**Hand-over note: servo motor for a builder of CNC routers and small robots**

The customer buys 100,000 motors a year for ball screws and small gearboxes. He needs a high-inertia AC servo motor with a built-in position encoder.

**Rating.** 400 W at 3000 rpm, 5000 rpm at most. Torque is 1.27 N m continuous and 3.8 N m peak. His 200 V class drive supplies 104 V, 2.6 A and 200 Hz at the rated point, and 7.8 A at the peak. Heavy tables need a rotor inertia of at least 0.55 kg cm².

**Position.** 1,048,576 counts a turn, sent over RS-485 from a 5 V supply.

**Machine interface.** Pilot 50 h7, 3 mm high; four M4 screws on a 70 mm circle, put in from the motor's side. Shaft 14 h6, ending 30 mm ahead of the mounting face, with a 5 mm key and an M5 thread in its end. The drive's cables end in 4-way and 6-way Mini-Universal Mate-N-Lok housings.

**Loads.** 245 N radial at the middle of the shaft's free length, together with 98 N thrust either way. Bearings must last 15,000 h at 3000 rpm.

**Room.** Motors stand side by side at 66 mm pitch. At most 135 mm behind the mounting face. Covers may rise on one side only, to 48 mm from the axis; loose leads don't count. The motor rides on moving gantries: 1.6 kg at most.

**Environment.** Air up to 40 °C, dust and water jets: IP65 except at shaft and plugs. On gearboxes, oil reaches the shaft.

**Cost.** Works cost of 55 euros at this volume.

**Our side.** We are a motor works. Our mould tools take slides only square to the opening direction. There is no labour for setting encoders by hand on finished motors.

**Design reasoning**

## What the ratings fix

The drive's 200 Hz at 50 turns a second means four pole pairs, so the rotor has eight poles. The torque constant must be 1.27 / 2.6 = 0.49 N m/A.

The bearing centres lie 12.5 and 104.5 mm behind the mounting face. With 245 N acting 15 mm ahead of it, the front bearing carries 245 × 119.5 / 92 = 318 N and the rear one 73 N.

## Inertia without a long motor

Shaft, core, magnets and the bearings' inner rings give about 0.31 kg cm². A longer rotor adds some 0.005 kg cm² per millimetre, so reaching 0.55 would take about 48 mm more and make the motor more than 150 mm long, even without the disc. That breaks the 135 mm limit.

I put a steel disc behind the stator instead, 45 mm across and 14.5 mm long. It adds 0.39 kg cm². A recess in its rear lets the rim reach round the rear bearing's hub, which saves length. A 4 mm key backs its press fit.

## Twelve teeth, wound one at a time

A one-piece stator would be wound by a needle through slot mouths of 1.7 mm, and the needle needs a free lane between coils. Here neighbouring coils stand 0.35 mm apart, and film fills most of that. So each tooth is a separate stack, wound in the open and then locked to the next by a round dovetail.

A tooth takes 47 turns of 0.53 mm wire on a stack of 52 mm. With 56 turns of 0.5 mm wire on 44 mm, the motor would need about 107 V at the rated point, 3% more than the drive gives. Four coils in series use about 24.5 m, or 1.92 ohm a phase. Moulded bobbin halves and polyester film insulate the steel. A ring-shaped board joins the coils in a star, and cast resin carries heat to the frame.

The ring is 0.09 mm larger than the frame's 55 mm bore. At 100 °C the aluminium outgrows the steel by 0.05 mm, so 0.04 mm of grip remains, or 0.025 mm in the largest JS7 bore; the ring's own tolerance isn't set yet.

## Torque from the rotor

Sixteen neodymium arcs, 2.4 mm thick in the middle, sit in two rows. The rows are offset by 7.5°, half the 15° cogging period of twelve teeth and eight poles. Glass-fibre tape of 0.15 mm holds them and leaves a 0.35 mm air gap. At 5000 rpm they load the tape to only about 4 MPa.

With 188 turns a phase and a winding and skew factor of 0.84, the constant is 3/√2 × 2 × 188 × 0.84 × 0.0152 m × 0.052 m × B. It reaches 0.49 N m/A at B = 0.93 T. The magnets give about 1.05 T in the middle and less at their thin edges, so this is within reach.

The core's flux is steady, so the cost aim decides its sheet: 52 plain steel sheets of 1 mm, not 149 of electrical steel as in a tooth.

## A frame that lets the M4 screws in

A die-cast can would need draft: 1° over 94 mm is 1.6 mm a side, against a wall of only 1.8 mm at the scallops. An extrusion needs none. Its cross-shaped section runs the full length, so a key reaches the mounting screws from behind.

The frame weighs about 785 mm² × 94 mm × 2.7 g/cm³ = 0.20 kg. In steel it would add 0.38 kg and break the mass limit. The bore steps from 54 to 55 to 55.2 mm, so the stator enters from the rear and stops on the first step.

## Bearings, shaft and thrust

A sealed 6202 runs in front and a sealed 6000 behind. The rear one is bonded against a shoulder, with a circlip in front, so thrust either way shifts the encoder's disc by no more than that bearing's own play. The front one slides under a 60 N wave washer.

Inward thrust puts 98 + 60 = 158 N on the 6000, an equivalent load of about 286 N. Its life is (4600 / 286)³ million turns, or 23,000 h at 3000 rpm. The 6202 lasts over 70,000 h.

The C45 shaft sees 20 MPa in bending at the front bearing. Tripled for the notch there, that is 60 MPa against a fatigue strength of about 250. At peak torque the output key is pressed to about 14 MPa.

## An encoder that needs no setting

A glass disc carries tracks of 512, 511 and 496 lines. Together they give the angle within a turn, and 512 × 2048 divisions make the 1,048,576 counts. The disc is centred on its hub by its track before the glue cures. One screw clamps the hub at any angle, and the board stores the field's angle on the test stand.

A moulded base sets the board 1.5 mm from the disc, which leaves an optical gap of 0.6 mm over a detector 0.9 mm high. The detector isn't in the model yet.

## Keeping water out and leads in

O-rings seal both frame joints, squeezed from 1.0 to 0.8 mm. Silicone gaskets seal the two covers, and moulded stops set their squeeze. A rubber bush grips each lead, and a crimped hexagonal ferrule in a matching pocket takes pull and twist. The shaft seal is FKM with its spring side outward, toward the oil; its lip runs at 3.9 m/s at 5000 rpm.

The phases leave through a resin-filled slot in the frame. The earth core is 25 mm longer than its direct way, so it comes taut last. Bearings, seals, magnets, the code disc, screws and plugs are bought.

## Processes at 100,000 a year

Flange and rear bracket are die cast with 2 to 5° of draft; then their seats are turned. Teeth and core are stamped from self-bonding strip. Shaft, disc and hub are turned.

Covers and encoder carriers are moulded with draft. The encoder outlet slopes by 25°, which our slides can't follow, so its ferrule pocket, lead way and screw pilots are milled afterwards.

## Building round the disc

Neither the 45 mm disc nor the 35 mm front bearing passes the 30.8 mm stator bore. So the rotor is built first, the wound and potted frame is lowered over its front, and only then is the front bearing pressed on. The rear bracket follows with its bearing. Both are pressed by the inner ring while the shaft stands in a nest, so no press force crosses the balls. Flange, seal, encoder and covers come last.

For service, four screws free the encoder cover. Two M4 holes take a puller for the disc, after which the rotor leaves by the front.

## Check against the brief

- **Rated and peak torque, 5000 rpm:** to be tested. Copper loss is 3 × 2.6² × 1.92 = 39 W cold, 51 W at 100 °C; the winding's temperature has to be worked out.
- **104 V:** not shown; the estimate, about 103.7 V, has almost nothing to spare. In each phase back-EMF takes 51.2 V and resistance at 100 °C 6.5 V. Inductance, 5.9 mH with 56 turns on 44 mm, is now 5.9 × (47 / 56)² × 52 / 44 = 4.9 mH and takes 16 V a quarter period ahead: √3 × √(57.7² + 16²) = 103.7 V. A field calculation must confirm flux and inductance; if they need more than 104 V, the stack needs fewer turns and more length.
- **Inertia:** met, 0.70 kg cm² against 0.55.
- **Counts over RS-485 from 5 V:** to be tested. The division gives the count, but the software is unwritten, and the detector's pins, voltages and track radius need checking against its data sheet.
- **Machine interface and plugs:** met: pilot 50 h7 × 3 mm, four 4.5 mm holes on 70 mm, shaft 14 h6 × 30 mm, 5 mm key, M5, 4-way and 6-way plugs.
- **Shaft loads and bearing life:** met for fatigue, 60 of 250 MPa in the shaft and 23,000 h against 15,000 for the rear bearing. Its grease life at running heat is still to be worked out.
- **Length:** met, 127.6 of 135 mm over the rear screw heads.
- **Pitch and height:** met, 60.1 of 66 mm wide with a label, 43 of 48 mm above the axis.
- **Mass:** met at 1.55 kg against 1.6. About 1.58 kg with the leads is too close to call: the first motors must be weighed, and the disc thinned if need be.
- **40 °C air:** to be tested. The encoder board may reach 90 to 100 °C, so its chips must be chosen for that.
- **IP65 and oil:** to be tested. The power gasket's rear strip bears on only 2.3 mm of frame. If it leaks, cover and earth screw must move forward.
- **Cost:** not costed, so the 55 euros stay open until parts and process times are priced. The extrusion, the castings and the coarse rotor sheet serve it.
- **Mould slides and hand setting:** met; the price is a milling step on every encoder cover.

One more weak spot is that nothing on the motor locates the power cover or the outlet cap before their screws. So both screwing stations on the line need a guide, not yet designed, that holds the part by its sides until its two screws have caught.

design.py (build123d, millimetres) builds the pieces and their assembly, and ends with product, the parts list, where each made piece names the folder of its shop programs. Its other words: bodies: what moves as one, the first standing still; joins: how the copies of a body hold; joints: a tree, each at 0 in the pose drawn; flexible: thin and springy; cables: drawn only; order: each copy with the way it comes from, and how far; show: about six seconds of the product at work; stands: false if it is held, hung or bolted down; mounted: what a wall, door or bench holds; yearly: how many are made in a year; spec: the ratings, loads, sizes and flows of such a product; drives: what moves each axis; tools: tool points with their payload; tolerances: datums, sizes and fits that matter, by piece. Part 1 of 2:

FILE: design.py
import math

from build123d import *


# AC servo motor, 400 W, 3000 rpm, high inertia. Pieces on the shaft's axis are built along z, with y up and the shaft's end toward +z.

# ---- Outside
SQUARE = 60
LOBE, LOBE_R, SCALLOP_R = 39, 2.5, 4.5  # the section is a cross; its scallops let a key reach the mounting screws
FLANGE_T, EAR_T, EAR_R = 8, 6.5, 4.5
PILOT_D, PILOT_H = 50, 3  # IEC 60072 style face of a 60 mm servo motor: pilot 50 h7, four M4 on a circle of 70
MOUNT_PCD, MOUNT_HOLE, MOUNT_CHAMFER = 70, 4.5, 0.4
FRAME_L, RIM_T = 94, 4.5
GASKET_T, GASKET_GAP = 1, 0.8  # free, and as squeezed
COVER_L = 19.2
LINE_FIRST, LINE_PITCH, LINE_COUNT, LINE_W, LINE_DEEP = 11.8, 0.8, 7, 0.5, 0.15  # fine lines on the side faces
SCREW_OUT, SCREW_ASIDE = 26.5, 16  # the screws in the corners of the lobes
NOTCH_W, NOTCH_DEEP = 6.6, 3.4  # room for their heads in the flange
CAST_OUT, CAST_IN, DRAFT = 2, 3, 1  # draft on castings, outside and inside, and on mouldings
LEAD_IN, EDGE_BREAK = 0.5, 0.15
M3_CLEAR, M25_CLEAR = 3.4, 2.8
TAP_DRILL = {2.5: 2.05, 3: 2.5, 4: 3.3, 5: 4.2}
PITCH = {2.5: 0.45, 3: 0.5, 4: 0.7, 5: 0.8}
TAP_DEEP, TAP_RUN_OUT = 9, 2  # the M3 holes: full thread, and the drill beyond it

# ---- Stations along the axis, from the mounting face
Z_FRAME = -FLANGE_T
Z_BRACKET = Z_FRAME - FRAME_L
Z_RIM = Z_BRACKET - RIM_T
Z_COVER = Z_RIM - GASKET_GAP
Z_SEAL, Z_FRONT_BEARING, Z_STACK, Z_DISC, Z_REAR_BEARING = 2.7, -7, -24.5, -87.5, -100.5  # front faces

# ---- Bearings, seals and spigots
FRONT_BEARING = (15, 35, 11)  # 6202: bore, outside, width
REAR_BEARING = (10, 26, 8)  # 6000
SEAL_OD, SEAL_W, SEAL_STOP_D = 26, 7, 22.5
SEAL_GRIP, LIP_GRIP = 0.2, 0.6  # on the diameter: its rubber skin over the bore, its lip under the shaft
WAVE_OD, WAVE_ID, WAVE_T, WAVE_HIGH = 34.6, 29, 0.4, 1.7
CLIP_GROOVE_D, CLIP_GROOVE_W, CLIP_T = 27.2, 1.3, 1.2  # DIN 472 26 x 1.2
FRONT_BORE, STATOR_BORE, REAR_BORE, STATOR_LEAD_IN = 54, 55, 55.2, 2  # the frame's bore; the stator passes the rear one freely and stops on the step
SPIGOT_L, SPIGOT_WALL, SPIGOT_PLAY = 4, 2.6, 0.03
CORD, GROOVE_W, GROOVE_DEEP, GROOVE_FROM = 1, 1.4, 0.8, 1.2  # O-ring and its groove in each spigot
HUB_WALL, CAST_R = 3, 0.8
FACE_RECESS = (16, 22, -1)  # radii and floor of the recess in the pilot
WEB_BACK = -4.5  # floor of the pocket behind it
PLATFORM_D, PLATFORM_H = 51, 1.5  # centres the encoder cover
REAR_HUB_D, REAR_HUB_FRONT, REAR_HUB_BACK, REAR_STOP_D = 33, 4.5, -8, 21  # along the axis from the bracket's seat
SEAT_PLAY, BONDED_PLAY, BEARING_GRIP = 0.01, 0.02, 0.01  # the front bearing slides in its seat, the rear one is bonded in; k5 on the shaft

# ---- Stator
TEETH, POLES = 12, 8
STACK, SHEET = 52.15, 0.35
SHEETS = round(STACK / SHEET)
SHRINK_FIT = 0.09  # the frame outgrows the steel by 0.05 at 100 C
AIR_BORE, TOOTH_W, SHOE_W, SHOE_BACK, YOKE_IN = 30.8, 4.6, 6.4, 16.5, 24
TONGUE_AT, TONGUE_R, TONGUE_OUT, TONGUE_PLAY, PUNCH_R = 26.2, 0.6, 0.45, 0.01, 0.25  # a round dovetail locks each segment to the next
PEG_AT, PEG_HOLE, PEG_D, PEG_L = 25.5, 1.6, 1.45, 1.4  # locates a bobbin half on the stack's end
BOBBIN_END, BOBBIN_FLANGE, BOBBIN_PLAY, BOBBIN_R, BOBBIN_FOOT = 2.1, 0.9, 0.05, 0.6, (2.4, 3)
BOBBIN_OVER = (4.4, 6)  # how far its inner and outer flanges stand over the stack
STAND_OFF, STAND_OFF_T, STAND_OFF_W, STAND_OFF_AT = 1.4, 1.2, 1.6, 2.25  # two lugs on the outer flange keep the wiring board's solder joints clear of it
LINER_T, LINER_OUT = 0.125, 1.5  # the slot's film, and how far it stands out of the stack
FLAP_GAP = 0.1  # between the liners of neighbours
COIL_GAP = FLAP_GAP + 2 * LINER_T
WIRE_D, TURNS = 0.53, 47  # 0.6 over grade 2 enamel; 0.49 N m/A and 1.92 ohm a phase
TAIL_AT, TAIL_ASIDE, TAIL_OUT = 21.9, 2.3, 0.6
BOARD_T = 1.2
WIRING_OD, WIRING_ID, TAIL_HOLE, LEAD_HOLE, LEAD_AT, LEAD_PITCH = 53.6, 33, 0.8, 1.4, 25.1, 4.5
CLOCK_HOLE, CLOCK_AT, CLOCK_ANGLE = 2, 24.4, 45  # in the wiring board, for the pin that turns the stator to the frame's slot
POTTING_FRONT, POTTING_RIM, POTTING_STEP_R = 5.8, 6.9, 21.2  # beyond the stack: behind the flange's hub, and round it
POTTING_OVER = 1.1  # over the wiring board
CORE_BEND, LEAD_BOSS_W, LEAD_BOSS_IN, LEAD_BOSS_PAST = 5.3, 16.6, 23.2, 1  # the resin carries the phases up through the frame, clear of the rotor
Z_MIDDLE = Z_STACK - STACK / 2
Z_WIRING = Z_STACK - STACK - BOBBIN_OVER[1] - STAND_OFF

# ---- Rotor
SHAFT_D, SHAFT_OUT, END_THREAD, END_THREAD_L = 14, 30, 5, 10  # 14 h6
KEY_W, KEY_L, KEYWAY_L, KEYWAY_DEEP, KEY_GRIP = 5, 22.5, 25, 3, 0.02  # DIN 6885, keyway P9
SHAFT_STEP, COLLAR_D, CORE_SEAT_D, NECK_D, DISC_SEAT_D, SHOULDER_D, STUB_D, STUB_PLAY = 4.5, 19.5, 16, 15.8, 14, 13, 8, 0.005
SEAL_TRACK_D, Z_TRACK_END = 14.94, -6  # within the seal's 15 h11; the bearing passes over it untouched
Z_STUB, Z_SHAFT_END = -108.2, -114
CORE_D, CORE_L, CORE_SHEET, CORE_GRIP, RIB_W, RIB_H = 25, 52, 1, 0.04, 1, 0.6  # the core's flux is steady, so its sheets are thick
CORE_SHEETS = round(CORE_L / CORE_SHEET)
STACKING_HOLE, STACKING_AT = 1.4, 10.25
MAGNET_T, MAGNET_EDGE, GLUE_LINE, WRAP_T, SKEW = 2.4, 0.9, 0.02, 0.15, 7.5
DISC_D, DISC_T, DISC_L, DISC_RECESS_D, DISC_GRIP, DISC_EDGE = 45, 9, 14.5, 35, 0.02, 0.3  # its rim reaches round the bracket's hub; adds 0.39 kg cm2
PULLER_THREAD, PULLER_AT = 4, 12  # with the disc drawn off, the rotor leaves by the front with its bearing
PUTTY_D, PUTTY_H, PUTTY_AT = 4.6, 2.5, 12.2  # on the front faces of core and disc; size and angle are found for each rotor
DISC_KEY_W, DISC_KEY_L, DISC_KEYWAY_DEEP, DISC_KEYWAY_TOP = 4, 8, 2.5, 8.8  # DIN 6885

# ---- Encoder
# Tracks of 512, 511 and 496 lines give the angle within a turn, and the 512 are divided by 2048. Their pitch of 0.134 bears an optical gap of 0.2 to 1; it is 0.6.
Z_HUB = Z_REAR_BEARING - REAR_BEARING[2]
Z_BASE = Z_RIM - PLATFORM_H
Z_RING = Z_BRACKET + REAR_HUB_BACK
HUB_FLANGE_D, HUB_FLANGE_T, HUB_SEAT, HUB_SPIGOT_D, HUB_L, HUB_BORE_L = 14, 1.5, 7.8, 10, 9, 6
CODE_DISC_D, CODE_DISC_T, TRACK_R, CENTRING_ROOM = 26, 1, 10.9, 0.3  # the disc is centred by its track, so its bore stays clear of the spigot
ENCODER_D, BASE_T, BASE_PLAY, POST_D, POST_H, POST_AT = 46, 3, 0.15, 5.4, 10.8, 19.8
POST_ANGLES, EMITTER_ANGLE, LUG_ANGLE = (30, 150, 270), 210, 90  # seen from the rear; the lug's from the emitter
BASE_RIB_R = 1  # a rib at each post centres the base on the bracket's hub
DOWEL_ANGLES, DOWEL_D, DOWEL_HOLE, DOWEL_POST_D, DOWEL_CLEAR = (180, 350), 1.9, 2, 3.6, 0.3  # two moulded dowels set the board's detector over the tracks
RING_OD, RING_WALL, RING_H, LUG_W, LUG_OUT, LUG_H = 32.9, 1.3, 8.5, 3, 1.5, 2.5
HOLDER_W, HOLDER_H, HOLDER_TIP = 6.8, 5.6, 7.5
EMITTER_D, EMITTER_H, EMITTER_RIM_D, EMITTER_RIM_T, EMITTER_SEAT = 4, 2.8, 4.8, 0.8, 2.8
LEG, LEG_PITCH, LEG_AT, LEG_HOLE = 0.45, 2.54, 18.5, 0.9
BOARD_CHORD, BOARD_HOLE, BOARD_SCREW_HOLE = 19.5, 8, 2.7
SOCKET_AT, SOCKET_SIZE, SOCKET_PITCH = 17.6, (8, 4.2, 3.4), 1.25  # Molex PicoBlade, 5 ways: its mouth, and its width, depth and height
Z_BOARD = Z_BASE - POST_H

# ---- Encoder cover and its outlet
COVER_WALL, COVER_EDGE_R = 2.2, 0.8
HEAD_ROOM, HEAD_SUNK = 4.7, 1.3  # depth of the notches over the frame screws, and of the seats of the cover screws
FRAME_BOSS_R, COVER_BOSS_R, CORE_OUT_D, COLLAR_OD = 5.2, 3.8, 4, 5.2
OUTLET_W, OUTLET_SLOPE, OUTLET_BACK_SLOPE = 21, 25, 35
OUTLET_AT = (34.6, -7.3)  # where the lead passes the sloping seat: above the axis, and from the cover's rim
OUTLET_BACK = 35.7  # height of its rear edge
CAP_T, CAP_FRONT, CAP_SCREW_AT = 3.2, 7.8, 7.5
CAP_SCREW_L, CAP_PILOT_D, CAP_PILOT_L, CAP_CLEAR = 8, 1.85, 5.5, 2.4
BUSH, BUSH_T, BUSH_ROOM, BUSH_SEAT = (10.9, 12, 4), 2, (11, 13.2, 1), 1.7  # width, length and corner of a pad that the cap squeezes onto lead and cover
FERRULE_OVER, FERRULE_BITE, FERRULE_R, FERRULE_PLAY = 1.6, 0.8, 1, 0.15  # a sleeve crimped to a hexagon: flats over the lead, bore under it, corners, play
ENCODER_FERRULE_L, POWER_FERRULE_L, JACKET_PAST, LEAD_PLAY, LEAD_WAY_L = 4.5, 5, 2.5, 0.3, 10  # the jacket goes on behind its ferrule
OUTLET_POCKET, OUTLET_POCKET_AT, OUTLET_POCKET_FLOOR, OUTLET_RIB, OUTLET_RIB_AT = (17, 12), -8.8, 30.2, 5.6, -8.2  # cored out but for a rib for the screws
BUSH_LAND_D, FERRULE_BOSS_D, FERRULE_BOSS_FOOT = 12.4, 10.8, 32.8  # what the coring leaves under the bush and round the ferrule
LEAD_GRIP = 0.4  # a bush's bore is so much under its lead
ENCODER_LEAD_D, POWER_LEAD_D = 6.4, 6.8

# ---- Power cover; x runs along the motor from its screws, z up from its rim
Z_POWER = -84.7
POWER_BACK, POWER_FRONT, POWER_W, POWER_H = -19.6, 12.4, 35, 12.1
POWER_SKIRT, POWER_TOP_BACK, POWER_TOP_W = 5.6, -12, 29
POWER_GASKET_T, POWER_GAP = 1.2, 0.9  # free, and as squeezed
POWER_SCREW_AT, POCKET_W, POCKET_FLOOR, POWER_EDGE_R = 13.3, 6.6, 5.4, 0.5
POWER_TAP_DEEP, POWER_TAP_RUN_OUT = 3.9, 0.7  # blind, so that no water passes the gasket
WASHER_T = 0.5
POWER_WALL, POWER_BOSS_D, POWER_COLLAR_D = 2, 6.4, 4.8
POWER_LEAD_UP, GROMMET_R, GROMMET_LIP, GROMMET_IN = 4.5, 4.6, 0.9, 1.4
CRADLE_AT, CRADLE_WALL = 4.5, 1.7  # holds the power lead's ferrule
GASKET_LAND, POWER_HEEL, HEEL_RELIEF = 3, 4.3, 0.25  # the rear wall seals on the frame, and is relieved where it overhangs the bracket
Z_SLOT, SLOT_L, SLOT_W = Z_WIRING - BOARD_T - CORE_BEND, 15, 7  # the phases' way through the frame
EARTH_AT = (10.2, -96)  # across and along

# ---- Labels, left blank
LABEL_T = 0.1
RATING_LABEL, WARNING_SIDE, Z_WARNING, CAUTION_LABEL, CAUTION_UP = (17, 23), 17, -50.5, (26, 12), -11

# ---- Plugs: AMP Mini-Universal Mate-N-Lok
PLUG_PITCH, PLUG_WALL, PLUG_BODY_L, PLUG_NOSE_L, PLUG_SILO, PLUG_CAVITY = 4.14, 0.75, 13, 10, 3.7, 3.2
PLUG_EAR, PLUG_GUARD, PLUG_GUARD_AT = (1, 1.6, 1.2), (0.8, 1.6, 3), 2.9  # ears at its rear corners, and ribs beside the latch
POWER_CORE_D, SIGNAL_CORE_D = 1.7, 1

LOW = (Align.CENTER, Align.CENTER, Align.MIN)
HIGH = (Align.CENTER, Align.CENTER, Align.MAX)


def tan(degrees):
    return math.tan(math.radians(degrees))


def turned(x, y, degrees):
    a = math.radians(degrees)
    return (x * math.cos(a) - y * math.sin(a), x * math.sin(a) + y * math.cos(a))


def four(x, y):
    return [tuple(round(v, 6) for v in turned(x, y, 90 * k)) for k in range(4)]


FRAME_SCREWS = four(SCREW_ASIDE, SCREW_OUT)
COVER_SCREWS = four(-SCREW_ASIDE, SCREW_OUT)
MOUNT_HOLES = four(*turned(MOUNT_PCD / 2, 0, 45))
CAP_SCREWS = [(-CAP_SCREW_AT, 0), (CAP_SCREW_AT, 0)]
POSTS = [turned(POST_AT, 0, a) for a in POST_ANGLES]
DOWELS = [turned(POST_AT, 0, a) for a in DOWEL_ANGLES]
PULLER_HOLES = [(0, -PULLER_AT), (0, PULLER_AT)]
STACKING_HOLES = [turned(STACKING_AT, 0, SKEW / 2 + a) for a in (0, 180)]
TOOTH_ANGLES = [360 / TEETH * k for k in range(TEETH)]
HALF_SLOT = 180 / TEETH
LEAD_PADS = [(k * LEAD_PITCH, math.sqrt(LEAD_AT**2 - (k * LEAD_PITCH) ** 2)) for k in (1, 0, -1)]  # U, V, W
OUTLET = Plane((0, *OUTLET_AT), x_dir=(1, 0, 0), z_dir=(0, *turned(1, 0, OUTLET_SLOPE)))  # the cap's seat; its y runs up the slope
OUTLET_ROOF = Plane((0, OUTLET_BACK, -COVER_L), x_dir=(1, 0, 0), z_dir=(0, *turned(1, 0, -OUTLET_BACK_SLOPE)))


# ---- Sketches and cutters that several pieces share
def cross_outline(inset=0):
    """The section of the frame, or the room inside a wall of that thickness."""
    with BuildSketch() as section:
        Rectangle(SQUARE - 2 * inset, LOBE - 2 * inset)
        Rectangle(LOBE - 2 * inset, SQUARE - 2 * inset)
        corners = section.vertices().group_by(lambda v: round(math.hypot(v.X, v.Y), 3))
        fillet(corners[0], SCALLOP_R + inset)
        if not inset:
            fillet([v for v in section.vertices() if math.hypot(v.X, v.Y) > math.hypot(SQUARE, LOBE) / 2 - 0.01], LOBE_R)
    return section.sketch


def lathe_section(points, rounds=()):
    """A half section of (radius, z) points, to revolve about z; the corners named in rounds get the casting radius."""
    with BuildSketch(Plane.XZ) as section:
        with BuildLine():
            Polyline(*points, close=True)
        make_face()
        if rounds:
            fillet([v for v in section.vertices() if any(math.dist((v.X, v.Y), p) < 1e-6 for p in rounds)], CAST_R)
    return section.sketch


def tapped_hole(d, deep, run_out=TAP_RUN_OUT):
    """A blind tapped hole down from z = 0, with the drill's run-out and point."""
    r, floor = TAP_DRILL[d] / 2, -deep - run_out
    with BuildPart() as hole:
        revolve(lathe_section([(0, 0), (d / 2, 0), (d / 2, -deep), (r, -deep), (r, floor), (0, floor - r * tan(20))]), Axis.Z)
    return hole.part


def spigot_side(bore, z, way):
    """The outside of a spigot with its O-ring groove and lead-in, from its root at z to its tip."""
    r, floor = (bore - SPIGOT_PLAY) / 2, bore / 2 - GROOVE_DEEP
    steps = [(r, 0), (r, GROOVE_FROM), (floor, GROOVE_FROM), (floor, GROOVE_FROM + GROOVE_W), (r, GROOVE_FROM + GROOVE_W), (r, SPIGOT_L - LEAD_IN), (r - LEAD_IN, SPIGOT_L)]
    return [(x, z + way * s) for x, s in steps]


# ---- Housing
FRONT_HUB_END = Z_FRONT_BEARING - FRONT_BEARING[2]
FRONT_SEAT_FLOOR = Z_FRONT_BEARING + WAVE_HIGH


def flange_recesses():
    """The cored rings in the pilot and behind it: outline points, the middle two of each being the corners to round."""
    inner, outer, floor = FACE_RECESS
    lean = (PILOT_H - floor) * tan(CAST_IN)
    front = [(inner, PILOT_H), (inner + lean, floor), (outer - lean, floor), (outer, PILOT_H)]
    hub, rim, tip = FRONT_BEARING[1] / 2 + HUB_WALL, FRONT_BORE / 2 - SPIGOT_WALL, Z_FRAME - SPIGOT_L
    back = [(rim, tip), (rim - (WEB_BACK - tip) * tan(CAST_IN), WEB_BACK), (hub + (WEB_BACK - FRONT_HUB_END) * tan(CAST_OUT), WEB_BACK), (hub, FRONT_HUB_END)]
    return front, back


def head_notch(stock):
    with BuildPart() as notch:
        with BuildSketch(Plane.XY.offset(-NOTCH_DEEP)):
            with Locations((SCREW_ASIDE, SCREW_OUT + NOTCH_W / 2)):
                SlotCenterToCenter(NOTCH_W, NOTCH_W, rotation=90)
        extrude(amount=NOTCH_DEEP + stock, taper=-CAST_IN - 2)
        fillet(notch.edges().group_by(Axis.Z)[0], 0.5)
    return notch.part


def flange_plate(stock=0):
    """The square plate and its collar, with the notches for the frame screws; the casting has stock on both faces."""
    with BuildPart() as plate:
        with BuildSketch(Plane.XY.offset(-EAR_T)):
            RectangleRounded(SQUARE, SQUARE, EAR_R)
        extrude(amount=EAR_T + stock, taper=CAST_OUT)
        extrude(Plane.XY.offset(-EAR_T) * cross_outline(), amount=EAR_T - FLANGE_T - stock, taper=CAST_OUT)
        with PolarLocations(0, 4):
            add(head_notch(stock), mode=Mode.SUBTRACT)
    return plate.part


def make_front_flange():
    seat, seal, seal_floor = (FRONT_BEARING[1] + SEAT_PLAY) / 2, SEAL_OD / 2, Z_SEAL - SEAL_W
    front, back = flange_recesses()
    with BuildPart() as flange:
        add(flange_plate())
        Cylinder(PILOT_D / 2, 3 * FLANGE_T, mode=Mode.SUBTRACT)
        outline = [(seal + LEAD_IN, PILOT_H), *front, (PILOT_D / 2 - LEAD_IN, PILOT_H), (PILOT_D / 2, PILOT_H - LEAD_IN), (PILOT_D / 2, Z_FRAME),
                   *spigot_side(FRONT_BORE, Z_FRAME, -1), *back, (seat + LEAD_IN, FRONT_HUB_END), (seat, FRONT_HUB_END + LEAD_IN), (seat, FRONT_SEAT_FLOOR),
                   (SEAL_STOP_D / 2, FRONT_SEAT_FLOOR), (SEAL_STOP_D / 2, seal_floor), (seal, seal_floor), (seal, PILOT_H - LEAD_IN)]
        revolve(lathe_section(outline, front[1:3] + back[1:3]), Axis.Z)  # pilot, spigot, bearing hub and seal bore
        with Locations(*[Location((x, y, -EAR_T), (180, 0, 0)) for x, y in MOUNT_HOLES]):
            CounterSinkHole(MOUNT_HOLE / 2, MOUNT_HOLE / 2 + MOUNT_CHAMFER, counter_sink_angle=90)
        with Locations(*FRAME_SCREWS):
            Hole(M3_CLEAR / 2)
    return flange.part


def frame_outline():
    with BuildSketch() as section:
        add(cross_outline())
        for side in (0, 180):
            for k in range(LINE_COUNT):
                for y in (LINE_FIRST + k * LINE_PITCH, -LINE_FIRST - k * LINE_PITCH):
                    vee = [(SQUARE / 2 - LINE_DEEP, y), (SQUARE / 2, y - LINE_W / 2), (SQUARE / 2, y + LINE_W / 2)]
                    Polygon(*[turned(*p, side) for p in vee], align=None, mode=Mode.SUBTRACT)
    return section.sketch


def make_frame():
    front, seat, rear, step = FRONT_BORE / 2, STATOR_BORE / 2, REAR_BORE / 2, Z_STACK - Z_FRAME
    with BuildPart() as frame:
        extrude(frame_outline(), amount=-FRAME_L)
        bore = [(0, 0), (front + LEAD_IN / 2, 0), (front, -LEAD_IN), (front, step), (seat, step), (seat, step - STACK), (rear, step - STACK - STATOR_LEAD_IN),
                (rear, LEAD_IN - FRAME_L), (rear + LEAD_IN / 2, -FRAME_L), (0, -FRAME_L)]
        revolve(lathe_section(bore), Axis.Z, mode=Mode.SUBTRACT)
        with Locations(*FRAME_SCREWS):
            add(tapped_hole(3, TAP_DEEP), mode=Mode.SUBTRACT)
        with Locations(*[Location((x, y, -FRAME_L), (180, 0, 0)) for x, y in FRAME_SCREWS + COVER_SCREWS]):
            add(tapped_hole(3, TAP_DEEP), mode=Mode.SUBTRACT)
        with BuildSketch(Plane((0, SQUARE / 2, -Z_FRAME), x_dir=(1, 0, 0), z_dir=(0, -1, 0))):  # the top face, under the power cover
            with Locations((0, Z_SLOT)):
                SlotOverall(SLOT_L, SLOT_W)
            with Locations(EARTH_AT):
                Circle(3 / 2)
        extrude(amount=SQUARE / 4, mode=Mode.SUBTRACT)
        with Locations(*[Location((side * POWER_SCREW_AT, SQUARE / 2, Z_POWER - Z_FRAME), (-90, 0, 0)) for side in (-1, 1)]):
            add(tapped_hole(2.5, POWER_TAP_DEEP, POWER_TAP_RUN_OUT), mode=Mode.SUBTRACT)
    return frame.part


def bracket_pocket():
    """The cored ring between the bracket's spigot and its hub."""
    rim, hub, floor = REAR_BORE / 2 - SPIGOT_WALL, REAR_BEARING[1] / 2 + HUB_WALL, -PLATFORM_H
    return [(rim, SPIGOT_L), (rim - (SPIGOT_L - floor) * tan(CAST_IN + 1), floor), (hub + (REAR_HUB_FRONT - floor) * tan(CAST_IN + 1), floor), (hub, REAR_HUB_FRONT)]


def make_rear_bracket():
    seat, front, platform = (REAR_BEARING[1] + BONDED_PLAY) / 2, Z_REAR_BEARING - Z_BRACKET, -RIM_T - PLATFORM_H
    floor, pocket, hub = front - REAR_BEARING[2], bracket_pocket(), REAR_HUB_D / 2
    with BuildPart() as bracket:
        extrude(cross_outline(), amount=-RIM_T, taper=CAST_OUT)
        Cylinder(PLATFORM_D / 2, 3 * RIM_T, mode=Mode.SUBTRACT)
        outline = [(PLATFORM_D / 2, 0), *spigot_side(REAR_BORE, 0, 1), *pocket, (seat + LEAD_IN, REAR_HUB_FRONT), (seat, REAR_HUB_FRONT - LEAD_IN),
                   (seat, front + CLIP_GROOVE_W), (CLIP_GROOVE_D / 2, front + CLIP_GROOVE_W), (CLIP_GROOVE_D / 2, front), (seat, front), (seat, floor),
                   (REAR_STOP_D / 2, floor), (REAR_STOP_D / 2, REAR_HUB_BACK), (hub - LEAD_IN, REAR_HUB_BACK), (hub, REAR_HUB_BACK + LEAD_IN), (hub, platform),
                   (PLATFORM_D / 2 - LEAD_IN, platform), (PLATFORM_D / 2, platform + LEAD_IN)]
        revolve(lathe_section(outline, pocket[1:3]), Axis.Z)  # spigot, bearing hub and the encoder's platform
        with Locations(*FRAME_SCREWS, *COVER_SCREWS):
            Hole(M3_CLEAR / 2)
        with Locations(*POSTS):
            Hole(2.5 / 2)
    return bracket.part


# ---- Stator: a tooth lies along +x
def make_stator_lamination():
    outside = (STATOR_BORE + SHRINK_FIT) / 2
    with BuildPart() as lamination:
        with BuildSketch() as flat:
            Polygon((0, 0), turned(STATOR_BORE, 0, -HALF_SLOT), turned(STATOR_BORE, 0, HALF_SLOT), align=None)
            with Locations((YOKE_IN, 0)):
                Rectangle(STATOR_BORE, STATOR_BORE, align=(Align.MAX, Align.CENTER), mode=Mode.SUBTRACT)
                Rectangle(YOKE_IN, TOOTH_W, align=(Align.MAX, Align.CENTER))
            Rectangle(SHOE_BACK, SHOE_W, align=(Align.MIN, Align.CENTER))
            Circle(outside, mode=Mode.INTERSECT)
            Circle(AIR_BORE / 2, mode=Mode.SUBTRACT)
            tongue, groove = (turned(TONGUE_AT, TONGUE_OUT, side * HALF_SLOT) for side in (1, -1))
            with Locations(tongue):
                Circle(TONGUE_R)
            with Locations(groove):
                Circle(TONGUE_R + TONGUE_PLAY, mode=Mode.SUBTRACT)
            necks = [v for v in flat.vertices() if abs(abs(v.Y) - v.X * tan(HALF_SLOT)) < 1e-6 and abs(math.hypot(v.X, v.Y) - TONGUE_AT) < TONGUE_R]
            fillet(necks, 0.15)
            fillet([v for v in flat.vertices() if abs(v.Y) < SHOE_W / 2 + 0.01 and v.X < YOKE_IN + 0.01], 0.15)
            with Locations((PEG_AT, 0)):
                Circle(PEG_HOLE / 2, mode=Mode.SUBTRACT)
        extrude(amount=SHEET)
    return lamination.part


COIL_IN, COIL_OUT = SHOE_BACK + 1.5 * LINER_T, YOKE_IN - 1.5 * LINER_T
SPOOL_W, SPOOL_L = TOOTH_W + 2 * LINER_T, STACK + 2 * BOBBIN_END


def half_room(x):
    """Half the width that one tooth's winding may take, x from the axis."""
    return x * tan(HALF_SLOT) - COIL_GAP / 2


BOBBIN_FLANGES = [(x, half_room(x), high) for x, high in zip((SHOE_BACK - BOBBIN_FLANGE, YOKE_IN), BOBBIN_OVER)]
STAND_OFFS = [(YOKE_IN + STAND_OFF_T / 2, side * STAND_OFF_AT) for side in (-1, 1)]
LINER_L = STACK + 2 * LINER_OUT


def make_bobbin_half():
    """One at each end of a tooth; z = 0 lies on the stack."""
    with BuildPart() as half:
        with Locations(((SHOE_BACK + YOKE_IN) / 2, 0, 0)):
            Box(YOKE_IN - SHOE_BACK + BOBBIN_FLANGE, TOOTH_W, BOBBIN_END, align=LOW)  # the saddle that the wire turns over
        fillet(half.edges().filter_by(Axis.X).group_by(Axis.Z)[-1], BOBBIN_R)
        for x, wide, high in BOBBIN_FLANGES:
            with BuildSketch():
                with Locations((x + BOBBIN_FLANGE / 2, 0)):
                    Rectangle(BOBBIN_FLANGE, 2 * wide)
            extrude(amount=high, taper=DRAFT / 2)
        with BuildSketch():
            with Locations(*STAND_OFFS):
                Rectangle(STAND_OFF_T, STAND_OFF_W)
        extrude(amount=BOBBIN_OVER[1] + STAND_OFF, taper=DRAFT / 2)
        with Locations((PEG_AT, 0, 0)):
            Box(*BOBBIN_FOOT, BOBBIN_END, align=LOW)
            Cone(PEG_D / 2 - 0.1, PEG_D / 2, PEG_L, align=HIGH)
    return half.part


def liner_corners(inset):
    """The film's section, that far inside its outer skin: down the shoe, along the tooth, up the yoke, and back over the coil as a flap."""
    inner, outer = SHOE_BACK + inset, YOKE_IN - inset
    lift = (LINER_T - inset) / math.cos(math.radians(HALF_SLOT)) - TOOTH_W / 2
    tip = SHOE_BACK + inset * math.sin(math.radians(HALF_SLOT))
    return [(inner, half_room(SHOE_BACK) - TOOTH_W / 2 - LINER_T), (inner, inset), (outer, inset), (outer, half_room(outer) + lift), (tip, half_room(tip) + lift)]


def make_slot_liner():
    """Film that wraps one side of a coil, against the steel and the next phase; z = 0 lies on the tooth's side. The winder holds the creased flap open."""
    skin, inside = liner_corners(0), liner_corners(LINER_T)
    with BuildPart() as liner:
        with BuildSketch(Plane.XZ) as section:
            Polygon(*skin, *inside[::-1], align=None)
            for corners, radius in ((inside, LINER_T), (skin, 2 * LINER_T)):
                fillet([v for v in section.vertices() if any(math.dist((v.X, v.Y), p) < 1e-6 for p in corners[1:-1])], radius)
        extrude(amount=LINER_L / 2, both=True)
    return liner.part


def coil_envelope():
    """The turns are drawn as one solid."""
    with BuildPart() as coil:
        for x in (COIL_IN, COIL_OUT):
            build = half_room(x) - SPOOL_W / 2
            with BuildSketch(Plane.YZ.offset(x)):
                RectangleRounded(SPOOL_W + 2 * build, SPOOL_L + 2 * build, BOBBIN_R + build)
        loft()
        with Locations(*[(TAIL_AT, side * TAIL_ASIDE, -SPOOL_L / 2 - 1) for side in (-1, 1)]):  # start and finish
            Cylinder(WIRE_D / 2, BOBBIN_OVER[1] + STAND_OFF + BOARD_T + TAIL_OUT - BOBBIN_END - 1, align=HIGH)
    return coil.part


def make_coil():
    with BuildPart() as coil:
        add(coil_envelope())
        with BuildSketch(Plane.YZ):
            RectangleRounded(SPOOL_W, SPOOL_L, BOBBIN_R)
        extrude(amount=YOKE_IN, mode=Mode.SUBTRACT)
    return coil.part


def lead_boss():
    """The resin that takes the phases from the wiring board up through the frame, and fills its slot."""
    with BuildPart() as boss:
        with BuildSketch(Plane.XY.offset(Z_WIRING - BOARD_T - Z_MIDDLE)):
            Rectangle(LEAD_BOSS_W, SQUARE / 2, align=(Align.CENTER, Align.MIN))
            Circle(REAR_BORE / 2 - GLUE_LINE, mode=Mode.INTERSECT)
            Circle(LEAD_BOSS_IN, mode=Mode.SUBTRACT)
        extrude(amount=-CORE_BEND - SLOT_W / 2 - LEAD_BOSS_PAST)
        with BuildSketch(Plane.XZ.offset(-SQUARE / 2)):
            with Locations((0, Z_SLOT - Z_MIDDLE)):
                SlotOverall(SLOT_L - 2 * GLUE_LINE, SLOT_W - 2 * GLUE_LINE)
        extrude(amount=SQUARE / 2 - LEAD_AT)
    return boss.part


def make_potting():
    """Cast under vacuum round a mandrel. It also fills the gaps in the slots, which are left empty here."""
    end, board, bore = STACK / 2, Z_WIRING - BOARD_T - Z_MIDDLE, AIR_BORE / 2
    front, seat, rear = (d / 2 - GLUE_LINE for d in (FRONT_BORE, STATOR_BORE, REAR_BORE))
    with BuildPart() as potting:
        revolve(lathe_section([(bore, end), (front, end), (front, end + POTTING_RIM), (POTTING_STEP_R + 0.5, end + POTTING_RIM), (POTTING_STEP_R, end + POTTING_FRONT),
                               (bore, end + POTTING_FRONT)]), Axis.Z)
        revolve(lathe_section([(bore, -end), (seat, -end), (rear, -end - STATOR_LEAD_IN), (rear, board - POTTING_OVER), (bore, board - POTTING_OVER)]), Axis.Z)
        add(lead_boss())
        with PolarLocations(bore + 0.45, TEETH, HALF_SLOT):
            Box(1, 1.4, STACK)  # the slot mouths
        Cylinder(bore, 2 * STACK, mode=Mode.SUBTRACT)
        with Locations((0, 0, board)):
            add(make_tube(WIRING_OD + 2 * BOBBIN_PLAY, WIRING_ID - 2 * BOBBIN_PLAY, BOARD_T), mode=Mode.SUBTRACT)
        for x, y in LEAD_PADS:
            with BuildSketch(Plane.XY.offset(board)):
                with Locations((x, y)):
                    Circle(POWER_CORE_D / 2 + BOBBIN_PLAY)
            revolve(axis=Axis((x, y + CORE_BEND, board), (1, 0, 0)), revolution_arc=100, mode=Mode.SUBTRACT)  # the phases
        with PolarLocations(0, TEETH):
            add(coil_envelope(), mode=Mode.SUBTRACT)
            for (_, wide, high), (x0, x1) in zip(BOBBIN_FLANGES, [(SHOE_BACK - BOBBIN_FLANGE, COIL_IN), (COIL_OUT, YOKE_IN + BOBBIN_FLANGE)]):
                with Locations(((x0 + x1) / 2, 0, 0)):
                    Box(x1 - x0 + 2 * BOBBIN_PLAY, 2 * wide, STACK + 2 * high, mode=Mode.SUBTRACT)
            with Locations(*STAND_OFFS):
                Box(STAND_OFF_T + 2 * BOBBIN_PLAY, STAND_OFF_W + 2 * BOBBIN_PLAY, 2 * (Z_MIDDLE - Z_WIRING), mode=Mode.SUBTRACT)
            with Locations((PEG_AT, 0, 0)):
                Box(*(side + 2 * BOBBIN_PLAY for side in BOBBIN_FOOT), SPOOL_L, mode=Mode.SUBTRACT)
        with BuildSketch():
            RegularPolygon(YOKE_IN, TEETH, major_radius=False, rotation=HALF_SLOT)
            RegularPolygon(SHOE_BACK, TEETH, major_radius=False, rotation=HALF_SLOT, mode=Mode.SUBTRACT)
        extrude(amount=LINER_L / 2 + BOBBIN_PLAY, both=True, mode=Mode.SUBTRACT)  # the liners' ends
    return potting.part


def make_wiring_board():
    """Its top, +z, looks to the rear."""
    with BuildPart() as board:
        with BuildSketch():
            Circle(WIRING_OD / 2)
            Circle(WIRING_ID / 2, mode=Mode.SUBTRACT)
            with Locations(*[turned(TAIL_AT, side * TAIL_ASIDE, a) for a in TOOTH_ANGLES for side in (-1, 1)]):
                Circle(TAIL_HOLE / 2, mode=Mode.SUBTRACT)
            with Locations(*LEAD_PADS):
                Circle(LEAD_HOLE / 2, mode=Mode.SUBTRACT)
            with Locations(turned(CLOCK_AT, 0, CLOCK_ANGLE)):
                Circle(CLOCK_HOLE / 2, mode=Mode.SUBTRACT)
        extrude(amount=BOARD_T)
    return board.part


# ---- Rotor
Z_DISC_KEY = Z_DISC - DISC_T / 2
HUB_THREAD_L = 10
SHAFT_STEPS = [  # diameter, and where it ends, from the front
    (SHAFT_D, SHAFT_STEP), (SEAL_TRACK_D, Z_TRACK_END), (FRONT_BEARING[0] + BEARING_GRIP, FRONT_HUB_END), (COLLAR_D, Z_STACK), (CORE_SEAT_D + CORE_GRIP, Z_STACK - CORE_L),
    (NECK_D, Z_DISC), (DISC_SEAT_D + DISC_GRIP, Z_DISC - DISC_T), (SHOULDER_D, Z_REAR_BEARING), (REAR_BEARING[0] + BEARING_GRIP, Z_STUB), (STUB_D - STUB_PLAY, Z_SHAFT_END)]


def shaft_outline():
    """(radius, z) from the front end to the rear one; each seat has a lead-in on the side that its part comes from, and the shoulders keep their faces."""
    radii = [0, *[d / 2 for d, _ in SHAFT_STEPS], 0]
    points, start = [], SHAFT_OUT
    for before, (d, end), after in zip(radii, SHAFT_STEPS, radii[2:]):
        r, edge = d / 2, EDGE_BREAK if d in (SEAL_TRACK_D, COLLAR_D, NECK_D, SHOULDER_D) else LEAD_IN
        lead, tail = min(edge, r - before), min(edge, r - after)
        points += [(r - lead, start), (r, start - edge)] if lead > 0 else [(r, start)]
        points += [(r, end + edge), (r - tail, end)] if tail > 0 else [(r, end)]
        start = end
    return [p for p, q in zip(points, points[1:] + [(0, 0)]) if math.dist(p, q) > 1e-6]


def make_shaft():
    with BuildPart() as shaft:
        revolve(lathe_section([(0, SHAFT_OUT), *shaft_outline(), (0, Z_SHAFT_END)]), Axis.Z)
        with BuildSketch(Plane.ZX.offset(SHAFT_D / 2 - KEYWAY_DEEP)):
            with Locations((SHAFT_OUT, 0)):
                SlotOverall(2 * KEYWAY_L, KEY_W - KEY_GRIP)
        extrude(amount=KEY_W, mode=Mode.SUBTRACT)
        with BuildSketch(Plane.ZX.offset(DISC_SEAT_D / 2 - DISC_KEYWAY_DEEP)):
            with Locations((Z_DISC_KEY, 0)):
                SlotOverall(DISC_KEY_L, DISC_KEY_W)
        extrude(amount=DISC_KEY_W, mode=Mode.SUBTRACT)
        with Locations((0, 0, SHAFT_OUT)):
            add(tapped_hole(END_THREAD, END_THREAD_L), mode=Mode.SUBTRACT)
        with Locations(Location((0, 0, Z_SHAFT_END), (180, 0, 0))):
            add(tapped_hole(3, HUB_THREAD_L), mode=Mode.SUBTRACT)
    return shaft.part


def make_rotor_lamination():
    """Its two holes lie half the skew off a pole: the rear stack is turned over, and both are pressed on over the same two pins."""
    with BuildPart() as lamination:
        with BuildSketch():
            Circle(CORE_D / 2)
            with PolarLocations(CORE_D / 2, POLES, 180 / POLES):
                RectangleRounded(2 * RIB_H, RIB_W, PUNCH_R)  # ribs that space the magnets
            Circle(CORE_SEAT_D / 2, mode=Mode.SUBTRACT)
            with Locations(*STACKING_HOLES):
                Circle(STACKING_HOLE / 2, mode=Mode.SUBTRACT)
        extrude(amount=CORE_SHEET)
    return lamination.part


def make_magnet():
    r = CORE_D / 2 + GLUE_LINE
    half = 180 / POLES - math.degrees((RIB_W / 2 + 0.1) / r)
    with BuildPart() as magnet:
        with BuildSketch():
            with BuildLine():
                ThreePointArc(turned(r, 0, -half), (r, 0), turned(r, 0, half))
                ThreePointArc(turned(r + MAGNET_EDGE, 0, -half), (CORE_D / 2 + MAGNET_T, 0), turned(r + MAGNET_EDGE, 0, half))
                for side in (-half, half):
                    Line(turned(r, 0, side), turned(r + MAGNET_EDGE, 0, side))
            make_face()
        extrude(amount=CORE_L / 2)
    return magnet.part


def make_tube(outside, inside, length):
    with BuildPart() as tube:
        with BuildSketch():
            Circle(outside / 2)
            Circle(inside / 2, mode=Mode.SUBTRACT)
        extrude(amount=length)
    return tube.part


def make_magnet_wrap():
    return make_tube(CORE_D + 2 * (MAGNET_T + WRAP_T), CORE_D + 2 * MAGNET_T, CORE_L)


def make_inertia_disc():
    with BuildPart() as disc:
        Cylinder(DISC_D / 2, DISC_L, align=LOW)
        with Locations((0, 0, DISC_L)):
            CounterBoreHole(DISC_SEAT_D / 2, DISC_RECESS_D / 2, DISC_L - DISC_T)
        bore, recess, rim = disc.edges().filter_by(GeomType.CIRCLE).group_by(SortBy.RADIUS)
        chamfer([*bore, recess.sort_by(Axis.Z)[-1], *rim], DISC_EDGE)
        Box(DISC_KEYWAY_TOP, DISC_KEY_W, DISC_T, align=(Align.MIN, Align.CENTER, Align.MIN), mode=Mode.SUBTRACT)
        with Locations(*PULLER_HOLES):
            Hole(PULLER_THREAD / 2)
    return disc.part


def make_balancing_putty():
    with BuildPart() as putty:
        Cylinder(PUTTY_D / 2, PUTTY_H, align=LOW)
        fillet(putty.edges().sort_by(Axis.Z)[-1], PUTTY_H / 2)
    return putty.part


# ---- Encoder: these pieces are built with +z to the rear
def hub_outline():
    nose, flange, spigot, edge = SHOULDER_D / 2, HUB_FLANGE_D / 2, HUB_SPIGOT_D / 2, 0.3
    return [(nose, 0), (nose, HUB_SEAT - HUB_FLANGE_T), (flange, HUB_SEAT - HUB_FLANGE_T), (flange, HUB_SEAT), (spigot, HUB_SEAT), (spigot, HUB_L - edge), (spigot - edge, HUB_L)]


def make_encoder_hub():
    with BuildPart() as hub:
        bore = [(M3_CLEAR / 2, HUB_L), (M3_CLEAR / 2, HUB_BORE_L), (STUB_D / 2, HUB_BORE_L), (STUB_D / 2, 0.3), (STUB_D / 2 + 0.3, 0)]
        revolve(lathe_section(hub_outline() + bore), Axis.Z)
    return hub.part


def make_code_disc():
    return make_tube(CODE_DISC_D, HUB_SPIGOT_D + CENTRING_ROOM, CODE_DISC_T)


def make_encoder_base():
    with BuildPart() as base:
        with BuildSketch():
            Circle(ENCODER_D / 2)
            Circle((REAR_HUB_D + BASE_PLAY) / 2, mode=Mode.SUBTRACT)
            with PolarLocations(RING_OD / 2, 1, EMITTER_ANGLE + LUG_ANGLE):
                RectangleRounded(2 * LUG_OUT + 1.6, LUG_W + 0.3, 0.4, mode=Mode.SUBTRACT)  # takes the dust ring's lug
            with Locations(*[turned(REAR_HUB_D / 2 + BASE_RIB_R, 0, a) for a in POST_ANGLES]):
                Circle(BASE_RIB_R)
        extrude(amount=BASE_T)
        with BuildSketch(Plane.XY.offset(BASE_T)):
            with Locations(*POSTS):
                Circle(POST_D / 2)
        extrude(amount=POST_H - BASE_T, taper=DRAFT / 2)
        with Locations(*POSTS):
            Cone(M25_CLEAR / 2 + POST_H * tan(DRAFT / 2), M25_CLEAR / 2, POST_H, align=LOW, mode=Mode.SUBTRACT)
        with BuildSketch(Plane.XY.offset(BASE_T)):
            with Locations(*DOWELS):
                Circle(DOWEL_POST_D / 2)
        extrude(amount=POST_H - BASE_T - DOWEL_CLEAR, taper=DRAFT)
        with Locations(*[(x, y, POST_H - DOWEL_CLEAR) for x, y in DOWELS]):
            Cylinder(DOWEL_D / 2, DOWEL_CLEAR + BOARD_T + LEAD_IN, align=LOW)
        chamfer(base.edges().group_by(Axis.Z)[-1], 0.3)
    return base.part


def emitter_pocket():
    """The room for the emitter and its legs, which lie along +x."""
    with BuildPart() as pocket:
        with Locations((TRACK_R, 0, 0)):
            Cylinder(EMITTER_D / 2 + 0.05, HOLDER_H, align=LOW)
            Cylinder(EMITTER_RIM_D / 2 + 0.1, EMITTER_SEAT, align=LOW)
            Box(RING_OD / 2 - TRACK_R + 1, LEG_PITCH + 1, EMITTER_SEAT, align=(Align.MIN, Align.CENTER, Align.MIN))
    return pocket.part


def make_dust_ring():
    outside, inside, lean = RING_OD / 2, RING_OD / 2 - RING_WALL, RING_H * tan(DRAFT)
    with BuildPart() as ring:
        revolve(lathe_section([(inside, 0), (outside, 0), (outside - lean, RING_H), (inside + lean, RING_H)]), Axis.Z)
        with BuildSketch():
            with Locations((HOLDER_TIP + HOLDER_W, 0)):
                SlotOverall(2 * HOLDER_W, HOLDER_W)
            Circle(outside - RING_WALL / 3, mode=Mode.INTERSECT)
        extrude(amount=HOLDER_H, taper=DRAFT)  # the emitter's holder
        with PolarLocations(outside - RING_WALL / 2, 1, LUG_ANGLE):
            Box(LUG_OUT + RING_WALL / 2, LUG_W, LUG_H, align=(Align.MIN, Align.CENTER, Align.MIN))
        add(emitter_pocket(), mode=Mode.SUBTRACT)
    return ring.part


def make_emitter():
    foot = EMITTER_SEAT - EMITTER_RIM_T
    with BuildPart() as emitter:
        with Locations((TRACK_R, 0, foot)):
            Cylinder(EMITTER_RIM_D / 2, EMITTER_RIM_T, align=LOW)
            Cylinder(EMITTER_D / 2, EMITTER_RIM_T + EMITTER_H, align=LOW)
        fillet(emitter.edges().group_by(Axis.Z)[-1], 1.5)  # the lens
        for y in (-LEG_PITCH / 2, LEG_PITCH / 2):
            with Locations((TRACK_R, y, foot + 0.2)):
                Box(LEG_AT - TRACK_R, LEG, LEG, align=(Align.MIN, Align.CENTER, Align.MIN))
            with Locations((LEG_AT, y, foot + 0.2)):
                Box(LEG, LEG, Z_RING - Z_BOARD + BOARD_T + TAIL_OUT - foot, align=LOW)
    return emitter.part


LEG_HOLES = [turned(LEG_AT, side * LEG_PITCH / 2, EMITTER_ANGLE) for side in (-1, 1)]


def make_encoder_board():
    with BuildPart() as board:
        with BuildSketch():
            Circle(ENCODER_D / 2)
            with Locations((0, BOARD_CHORD)):
                Rectangle(ENCODER_D, ENCODER_D, align=(Align.CENTER, Align.MIN), mode=Mode.SUBTRACT)  # lets the lead's cores in
            Circle(BOARD_HOLE / 2, mode=Mode.SUBTRACT)
            with Locations(*POSTS):
                Circle(BOARD_SCREW_HOLE / 2, mode=Mode.SUBTRACT)
            with Locations(*LEG_HOLES):
                Circle(LEG_HOLE / 2, mode=Mode.SUBTRACT)
            with Locations(*DOWELS):
                Circle(DOWEL_HOLE / 2, mode=Mode.SUBTRACT)
        extrude(amount=BOARD_T)
    return board.part


def board_plug_outline(play):
    with BuildSketch(Plane.ZX) as outline:
        with Locations((SOCKET_SIZE[2] / 2, 0)):
            Rectangle(SOCKET_SIZE[2] - 1 + play, SOCKET_SIZE[0] - 1 + play)
        with Locations((SOCKET_SIZE[2] - 0.5, 0)):
            Rectangle(1, 2 + play)  # the key
    return outline.sketch


def make_board_socket():
    with BuildPart() as socket:
        Box(*SOCKET_SIZE, align=(Align.CENTER, Align.MAX, Align.MIN))
        extrude(board_plug_outline(-0.04), amount=-3.2, mode=Mode.SUBTRACT)
    return socket.part


def make_board_plug():
    with BuildPart() as plug:
        extrude(board_plug_outline(0), amount=-3.2)
        with Locations((0, 0, 0.4)):
            Box(SOCKET_SIZE[0], 1.2, SOCKET_SIZE[2] - 0.4, align=(Align.CENTER, Align.MIN, Align.MIN))
    return plug.part


# ---- Covers
def cover_room_outline():
    with BuildSketch() as room:
        add(cross_outline(COVER_WALL))
        with Locations(*FRAME_SCREWS):
            Circle(FRAME_BOSS_R, mode=Mode.SUBTRACT)
        with Locations(*COVER_SCREWS):
            Circle(COVER_BOSS_R, mode=Mode.SUBTRACT)
        fillet(room.vertices(), 1)
    return room.sketch


def corner_outline(screws):
    """Room for a screw's head in the corner of each lobe, open to both faces."""
    with BuildSketch() as corners:
        for x, y in screws:
            with Locations((x + math.copysign(NOTCH_W / 4, x), y + math.copysign(NOTCH_W / 4, y))):
                RectangleRounded(1.5 * NOTCH_W, 1.5 * NOTCH_W, NOTCH_W / 2 - 0.3)
    return corners.sketch

def cover_envelope():
    with BuildPart() as cover:
        with BuildSketch():
            with Locations((0, SQUARE / 2)):
                Rectangle(OUTLET_W, OUTLET_W)
        extrude(amount=-COVER_L, taper=DRAFT)  # the outlet
        split(bisect_by=OUTLET, keep=Keep.BOTTOM)
        split(bisect_by=OUTLET_ROOF, keep=Keep.BOTTOM)
        extrude(cross_outline(), amount=-COVER_L, taper=DRAFT)
        fillet(cover.faces().sort_by(Axis.Z)[0].edges().filter_by(lambda e: abs(e.center().X) > OUTLET_W / 2 or e.center().Y < 0), COVER_EDGE_R)
        extrude(Plane.XY.offset(HEAD_SUNK - COVER_L) * corner_outline(COVER_SCREWS), amount=-HEAD_SUNK - 1, taper=-3 * DRAFT, mode=Mode.SUBTRACT)
    return cover.part


def cover_hollows():
    """All that opens toward the motor: the room, the notches over the frame screws, the cored bosses and the screw holes."""
    deep = COVER_L - COVER_WALL
    with BuildPart() as hollows:
        extrude(cover_room_outline(), amount=-deep, taper=DRAFT)
        fillet(hollows.faces().sort_by(Axis.Z)[0].edges(), 0.6)
        extrude(corner_outline(FRAME_SCREWS), amount=-HEAD_ROOM, taper=3 * DRAFT)
        with Locations(*FRAME_SCREWS):
            Cone(CORE_OUT_D / 2 - deep * tan(DRAFT), CORE_OUT_D / 2, deep, align=HIGH)
        with Locations(*[(x, y, GASKET_GAP) for x, y in COVER_SCREWS]):
            Cone(M3_CLEAR / 2 - 0.1, M3_CLEAR / 2 + 0.1, COVER_L + GASKET_GAP - HEAD_SUNK, align=HIGH)
    return hollows.part


def ferrule_outline(lead, play=0):
    """A hexagon with its flats toward x."""
    with BuildSketch() as outline:
        RegularPolygon((lead + FERRULE_OVER + play) / 2, 6, major_radius=False, rotation=30)
        fillet(outline.vertices(), FERRULE_R + play / 2)
    return outline.sketch


def outlet_pockets():
    top = Plane((0, OUTLET_BACK + CAP_T, 0), x_dir=(-1, 0, 0), z_dir=(0, 1, 0))
    with BuildPart() as pockets:
        with BuildSketch(top) as outline:
            with Locations((0, OUTLET_POCKET_AT)):
                Rectangle(*OUTLET_POCKET)
            with Locations((0, OUTLET_RIB_AT)):
                Rectangle(OUTLET_W, OUTLET_RIB, mode=Mode.SUBTRACT)
            with Locations((0, OUTLET_AT[1])):
                Circle(BUSH_LAND_D / 2, mode=Mode.SUBTRACT)
            fillet(outline.vertices(), 0.5)
        extrude(amount=OUTLET_POCKET_FLOOR - top.origin.Y, taper=DRAFT / 2)
        with Locations(OUTLET):
            Cylinder(FERRULE_BOSS_D / 2, LEAD_WAY_L, align=HIGH, mode=Mode.SUBTRACT)
        with Locations((0, FERRULE_BOSS_FOOT, OUTLET_POCKET_AT)):
            Box(ENCODER_LEAD_D + FERRULE_OVER, OUTLET_W, OUTLET_W, align=(Align.CENTER, Align.MAX, Align.CENTER), mode=Mode.SUBTRACT)
    return pockets.part


def cover_moulding():
    with BuildPart() as cover:
        add(cover_envelope())
        with Locations(*COVER_SCREWS):
            Cylinder(COLLAR_OD / 2, GASKET_GAP, align=LOW)  # stops that set the gasket's squeeze
        add(cover_hollows(), mode=Mode.SUBTRACT)
        add(outlet_pockets(), mode=Mode.SUBTRACT)
    return cover.part


def make_encoder_cover():
    with BuildPart() as cover:
        add(cover_moulding())
        # The ferrule's pocket, the lead's way and the screws' pilots lie aslant of any pull, so they are machined
        extrude(OUTLET * ferrule_outline(ENCODER_LEAD_D, FERRULE_PLAY), amount=-ENCODER_FERRULE_L, mode=Mode.SUBTRACT)
        with Locations(OUTLET):
            Cylinder((ENCODER_LEAD_D + LEAD_PLAY) / 2, LEAD_WAY_L, align=HIGH, mode=Mode.SUBTRACT)
            with Locations(*CAP_SCREWS):
                Cylinder(CAP_PILOT_D / 2, CAP_PILOT_L, align=HIGH, mode=Mode.SUBTRACT)
    return cover.part


def make_cover_gasket():
    with BuildPart() as gasket:
        with BuildSketch():
            add(cross_outline())
            add(cover_room_outline(), mode=Mode.SUBTRACT)
            add(corner_outline(FRAME_SCREWS), mode=Mode.SUBTRACT)
            with Locations(*COVER_SCREWS):
                Circle(COLLAR_OD / 2, mode=Mode.SUBTRACT)
        extrude(amount=GASKET_T)
    return gasket.part


def make_outlet_cap():
    """Built on its seat, with y up the slope; its back carries on the outlet's roof."""
    roof = Plane(OUTLET.location.inverse() * OUTLET_ROOF.location)
    with BuildPart() as cap:
        with BuildSketch():
            with Locations((0, -CAP_FRONT)):
                Rectangle(OUTLET_W - 0.2, OUTLET_W, align=(Align.CENTER, Align.MIN))
        extrude(amount=CAP_T, taper=2 * DRAFT)
        split(bisect_by=roof, keep=Keep.BOTTOM)
        fillet(cap.edges().filter_by(lambda e: e.center().Z > 0.1), 0.4)
        Hole((ENCODER_LEAD_D + LEAD_PLAY) / 2)
        with BuildSketch():
            RectangleRounded(*BUSH_ROOM)
        extrude(amount=BUSH_SEAT, mode=Mode.SUBTRACT)
        with Locations(*CAP_SCREWS):
            Hole(CAP_CLEAR / 2)
    return cap.part


def make_encoder_bush():
    with BuildPart() as bush:
        with BuildSketch():
            RectangleRounded(*BUSH)
            Circle((ENCODER_LEAD_D - LEAD_GRIP) / 2, mode=Mode.SUBTRACT)
        extrude(amount=BUSH_T)
    return bush.part


def power_block(wall):
    """The faceted block of the power cover, or the room inside that wall."""
    back, front, side, top, lean = POWER_BACK + wall, POWER_FRONT - wall, POWER_W / 2 - wall, POWER_H - wall, tan(DRAFT)
    knee = POWER_SKIRT - 0.4 * wall
    with BuildPart() as block:
        with BuildSketch(Plane.XZ):
            Polygon((back, 0), (front, 0), (front - top * lean, top), (POWER_TOP_BACK + 0.4 * wall, top), (back + knee * lean, knee), align=None)
        extrude(amount=POWER_W, both=True)
        with BuildSketch(Plane.YZ):
            right = [(side, 0), (side - knee * lean, knee), (POWER_TOP_W / 2 - 0.65 * wall, top)]
            Polygon(*right, *[(-y, z) for y, z in right[::-1]], align=None)
        extrude(amount=POWER_W, both=True, mode=Mode.INTERSECT)
        fillet(block.edges().filter_by(lambda e: e.center().Z > 0.1), POWER_EDGE_R)
    return block.part


def pocket_outline(grow):
    with BuildSketch() as pockets:
        with Locations((0, POWER_SCREW_AT + POCKET_W / 2), (0, -POWER_SCREW_AT - POCKET_W / 2)):
            SlotCenterToCenter(POCKET_W, POCKET_W + 2 * grow, rotation=90)
    return pockets.sketch


def grommet_outline(grow):
    """A round-topped notch across x, wider at its foot."""
    r, flare = GROMMET_R + grow, 5
    x, up = turned(r, 0, flare)
    foot = x + (POWER_LEAD_UP + up) * tan(flare)
    with BuildSketch(Plane.YZ) as outline:
        with BuildLine():
            ThreePointArc((x, POWER_LEAD_UP + up), (0, POWER_LEAD_UP + r), (-x, POWER_LEAD_UP + up))
            Polyline((-x, POWER_LEAD_UP + up), (-foot, 0), (foot, 0), (x, POWER_LEAD_UP + up))
        make_face()
    return outline.sketch


POWER_SCREWS = [(0, POWER_SCREW_AT), (0, -POWER_SCREW_AT)]


def cradle():
    """Walls that hold the ferrule by its flats and both its ends. They stand on the frame ahead of the screws, so that the gasket can't rock the cover."""
    long, wide, way = POWER_FERRULE_L + FERRULE_PLAY, POWER_LEAD_D + FERRULE_OVER + FERRULE_PLAY, POWER_LEAD_D + LEAD_PLAY
    lead, drop = Plane.YZ.offset(CRADLE_AT).shift_origin((CRADLE_AT, 0, POWER_LEAD_UP)), POWER_LEAD_UP + POWER_GAP
    with BuildPart() as walls:
        with BuildSketch(Plane.XY.offset(POWER_H - POWER_WALL)):
            with Locations((CRADLE_AT, 0)):
                RectangleRounded(long + 2 * CRADLE_WALL, wide + 2 * CRADLE_WALL, 1)
        extrude(amount=POWER_WALL - POWER_H - POWER_GAP, taper=DRAFT / 2)
        with BuildSketch(Plane.XY.offset(POWER_H - POWER_WALL)):
            with Locations((CRADLE_AT, 0)):
                Rectangle(long, wide)
        extrude(amount=POWER_WALL - POWER_H - POWER_GAP, taper=-DRAFT / 2, mode=Mode.SUBTRACT)
        with BuildSketch(lead):
            Circle(way / 2)
            Trapezoid(way + 2 * drop * tan(DRAFT), drop, 90 - DRAFT, align=(Align.CENTER, Align.MAX))
        extrude(amount=long, both=True, mode=Mode.SUBTRACT)
    return walls.part


def power_room():
    """The room under the power cover, less the bosses and the walls of the screw pockets; with the bush's notch."""
    with BuildPart() as room:
        add(power_block(POWER_WALL))
        extrude(Plane.XY.offset(POCKET_FLOOR - POWER_WALL) * pocket_outline(1.5), amount=POWER_H, taper=-DRAFT, mode=Mode.SUBTRACT)
        with BuildSketch():
            with Locations((POWER_BACK, 0)):
                Rectangle(2 * POWER_HEEL, POWER_W)
        extrude(amount=POWER_H, taper=-DRAFT, mode=Mode.SUBTRACT)
        with Locations(*POWER_SCREWS):
            Cone(POWER_BOSS_D / 2, POWER_BOSS_D / 2 + 0.1, POCKET_FLOOR, align=LOW, mode=Mode.SUBTRACT)
        extrude(Pos(POWER_FRONT - 2 * POWER_WALL) * grommet_outline(0), amount=3 * POWER_WALL, dir=(1, 0, 0))
    return room.part


def make_power_cover():
    with BuildPart() as cover:
        add(power_block(0))
        add(power_room(), mode=Mode.SUBTRACT)
        add(cradle())
        with Locations((Z_BRACKET - Z_POWER, 0, 0)):
            Box(POWER_HEEL, POWER_W, HEEL_RELIEF, align=(Align.MAX, Align.CENTER, Align.MIN), mode=Mode.SUBTRACT)
        extrude(Plane.XY.offset(POCKET_FLOOR) * pocket_outline(0), amount=POWER_H, taper=-DRAFT, mode=Mode.SUBTRACT)
        with Locations(*POWER_SCREWS):
            Cylinder(POWER_COLLAR_D / 2, POWER_GAP, align=HIGH)  # stops that set the gasket's squeeze
        with Locations(*[(x, y, -POWER_GAP) for x, y in POWER_SCREWS]):
            Cone(M25_CLEAR / 2, M25_CLEAR / 2 + 0.06, POCKET_FLOOR + POWER_GAP, align=LOW, mode=Mode.SUBTRACT)
    return cover.part


def make_power_gasket():
    with BuildPart() as gasket:
        with BuildSketch():
            with Locations(((POWER_FRONT + POWER_BACK) / 2, 0)):
                RectangleRounded(POWER_FRONT - POWER_BACK, POWER_W, POWER_EDGE_R)
            with Locations((POWER_BACK + POWER_HEEL + 0.3, 0)):
                RectangleRounded(POWER_FRONT - POWER_WALL - GROMMET_IN - POWER_BACK - POWER_HEEL - 0.3, POWER_W - 2 * GASKET_LAND, 2, align=(Align.MIN, Align.CENTER), mode=Mode.SUBTRACT)
            with Locations(*POWER_SCREWS):
                Circle(POWER_COLLAR_D / 2 + 1.5)
                Circle(POWER_COLLAR_D / 2, mode=Mode.SUBTRACT)
        extrude(amount=POWER_GASKET_T)
    return gasket.part
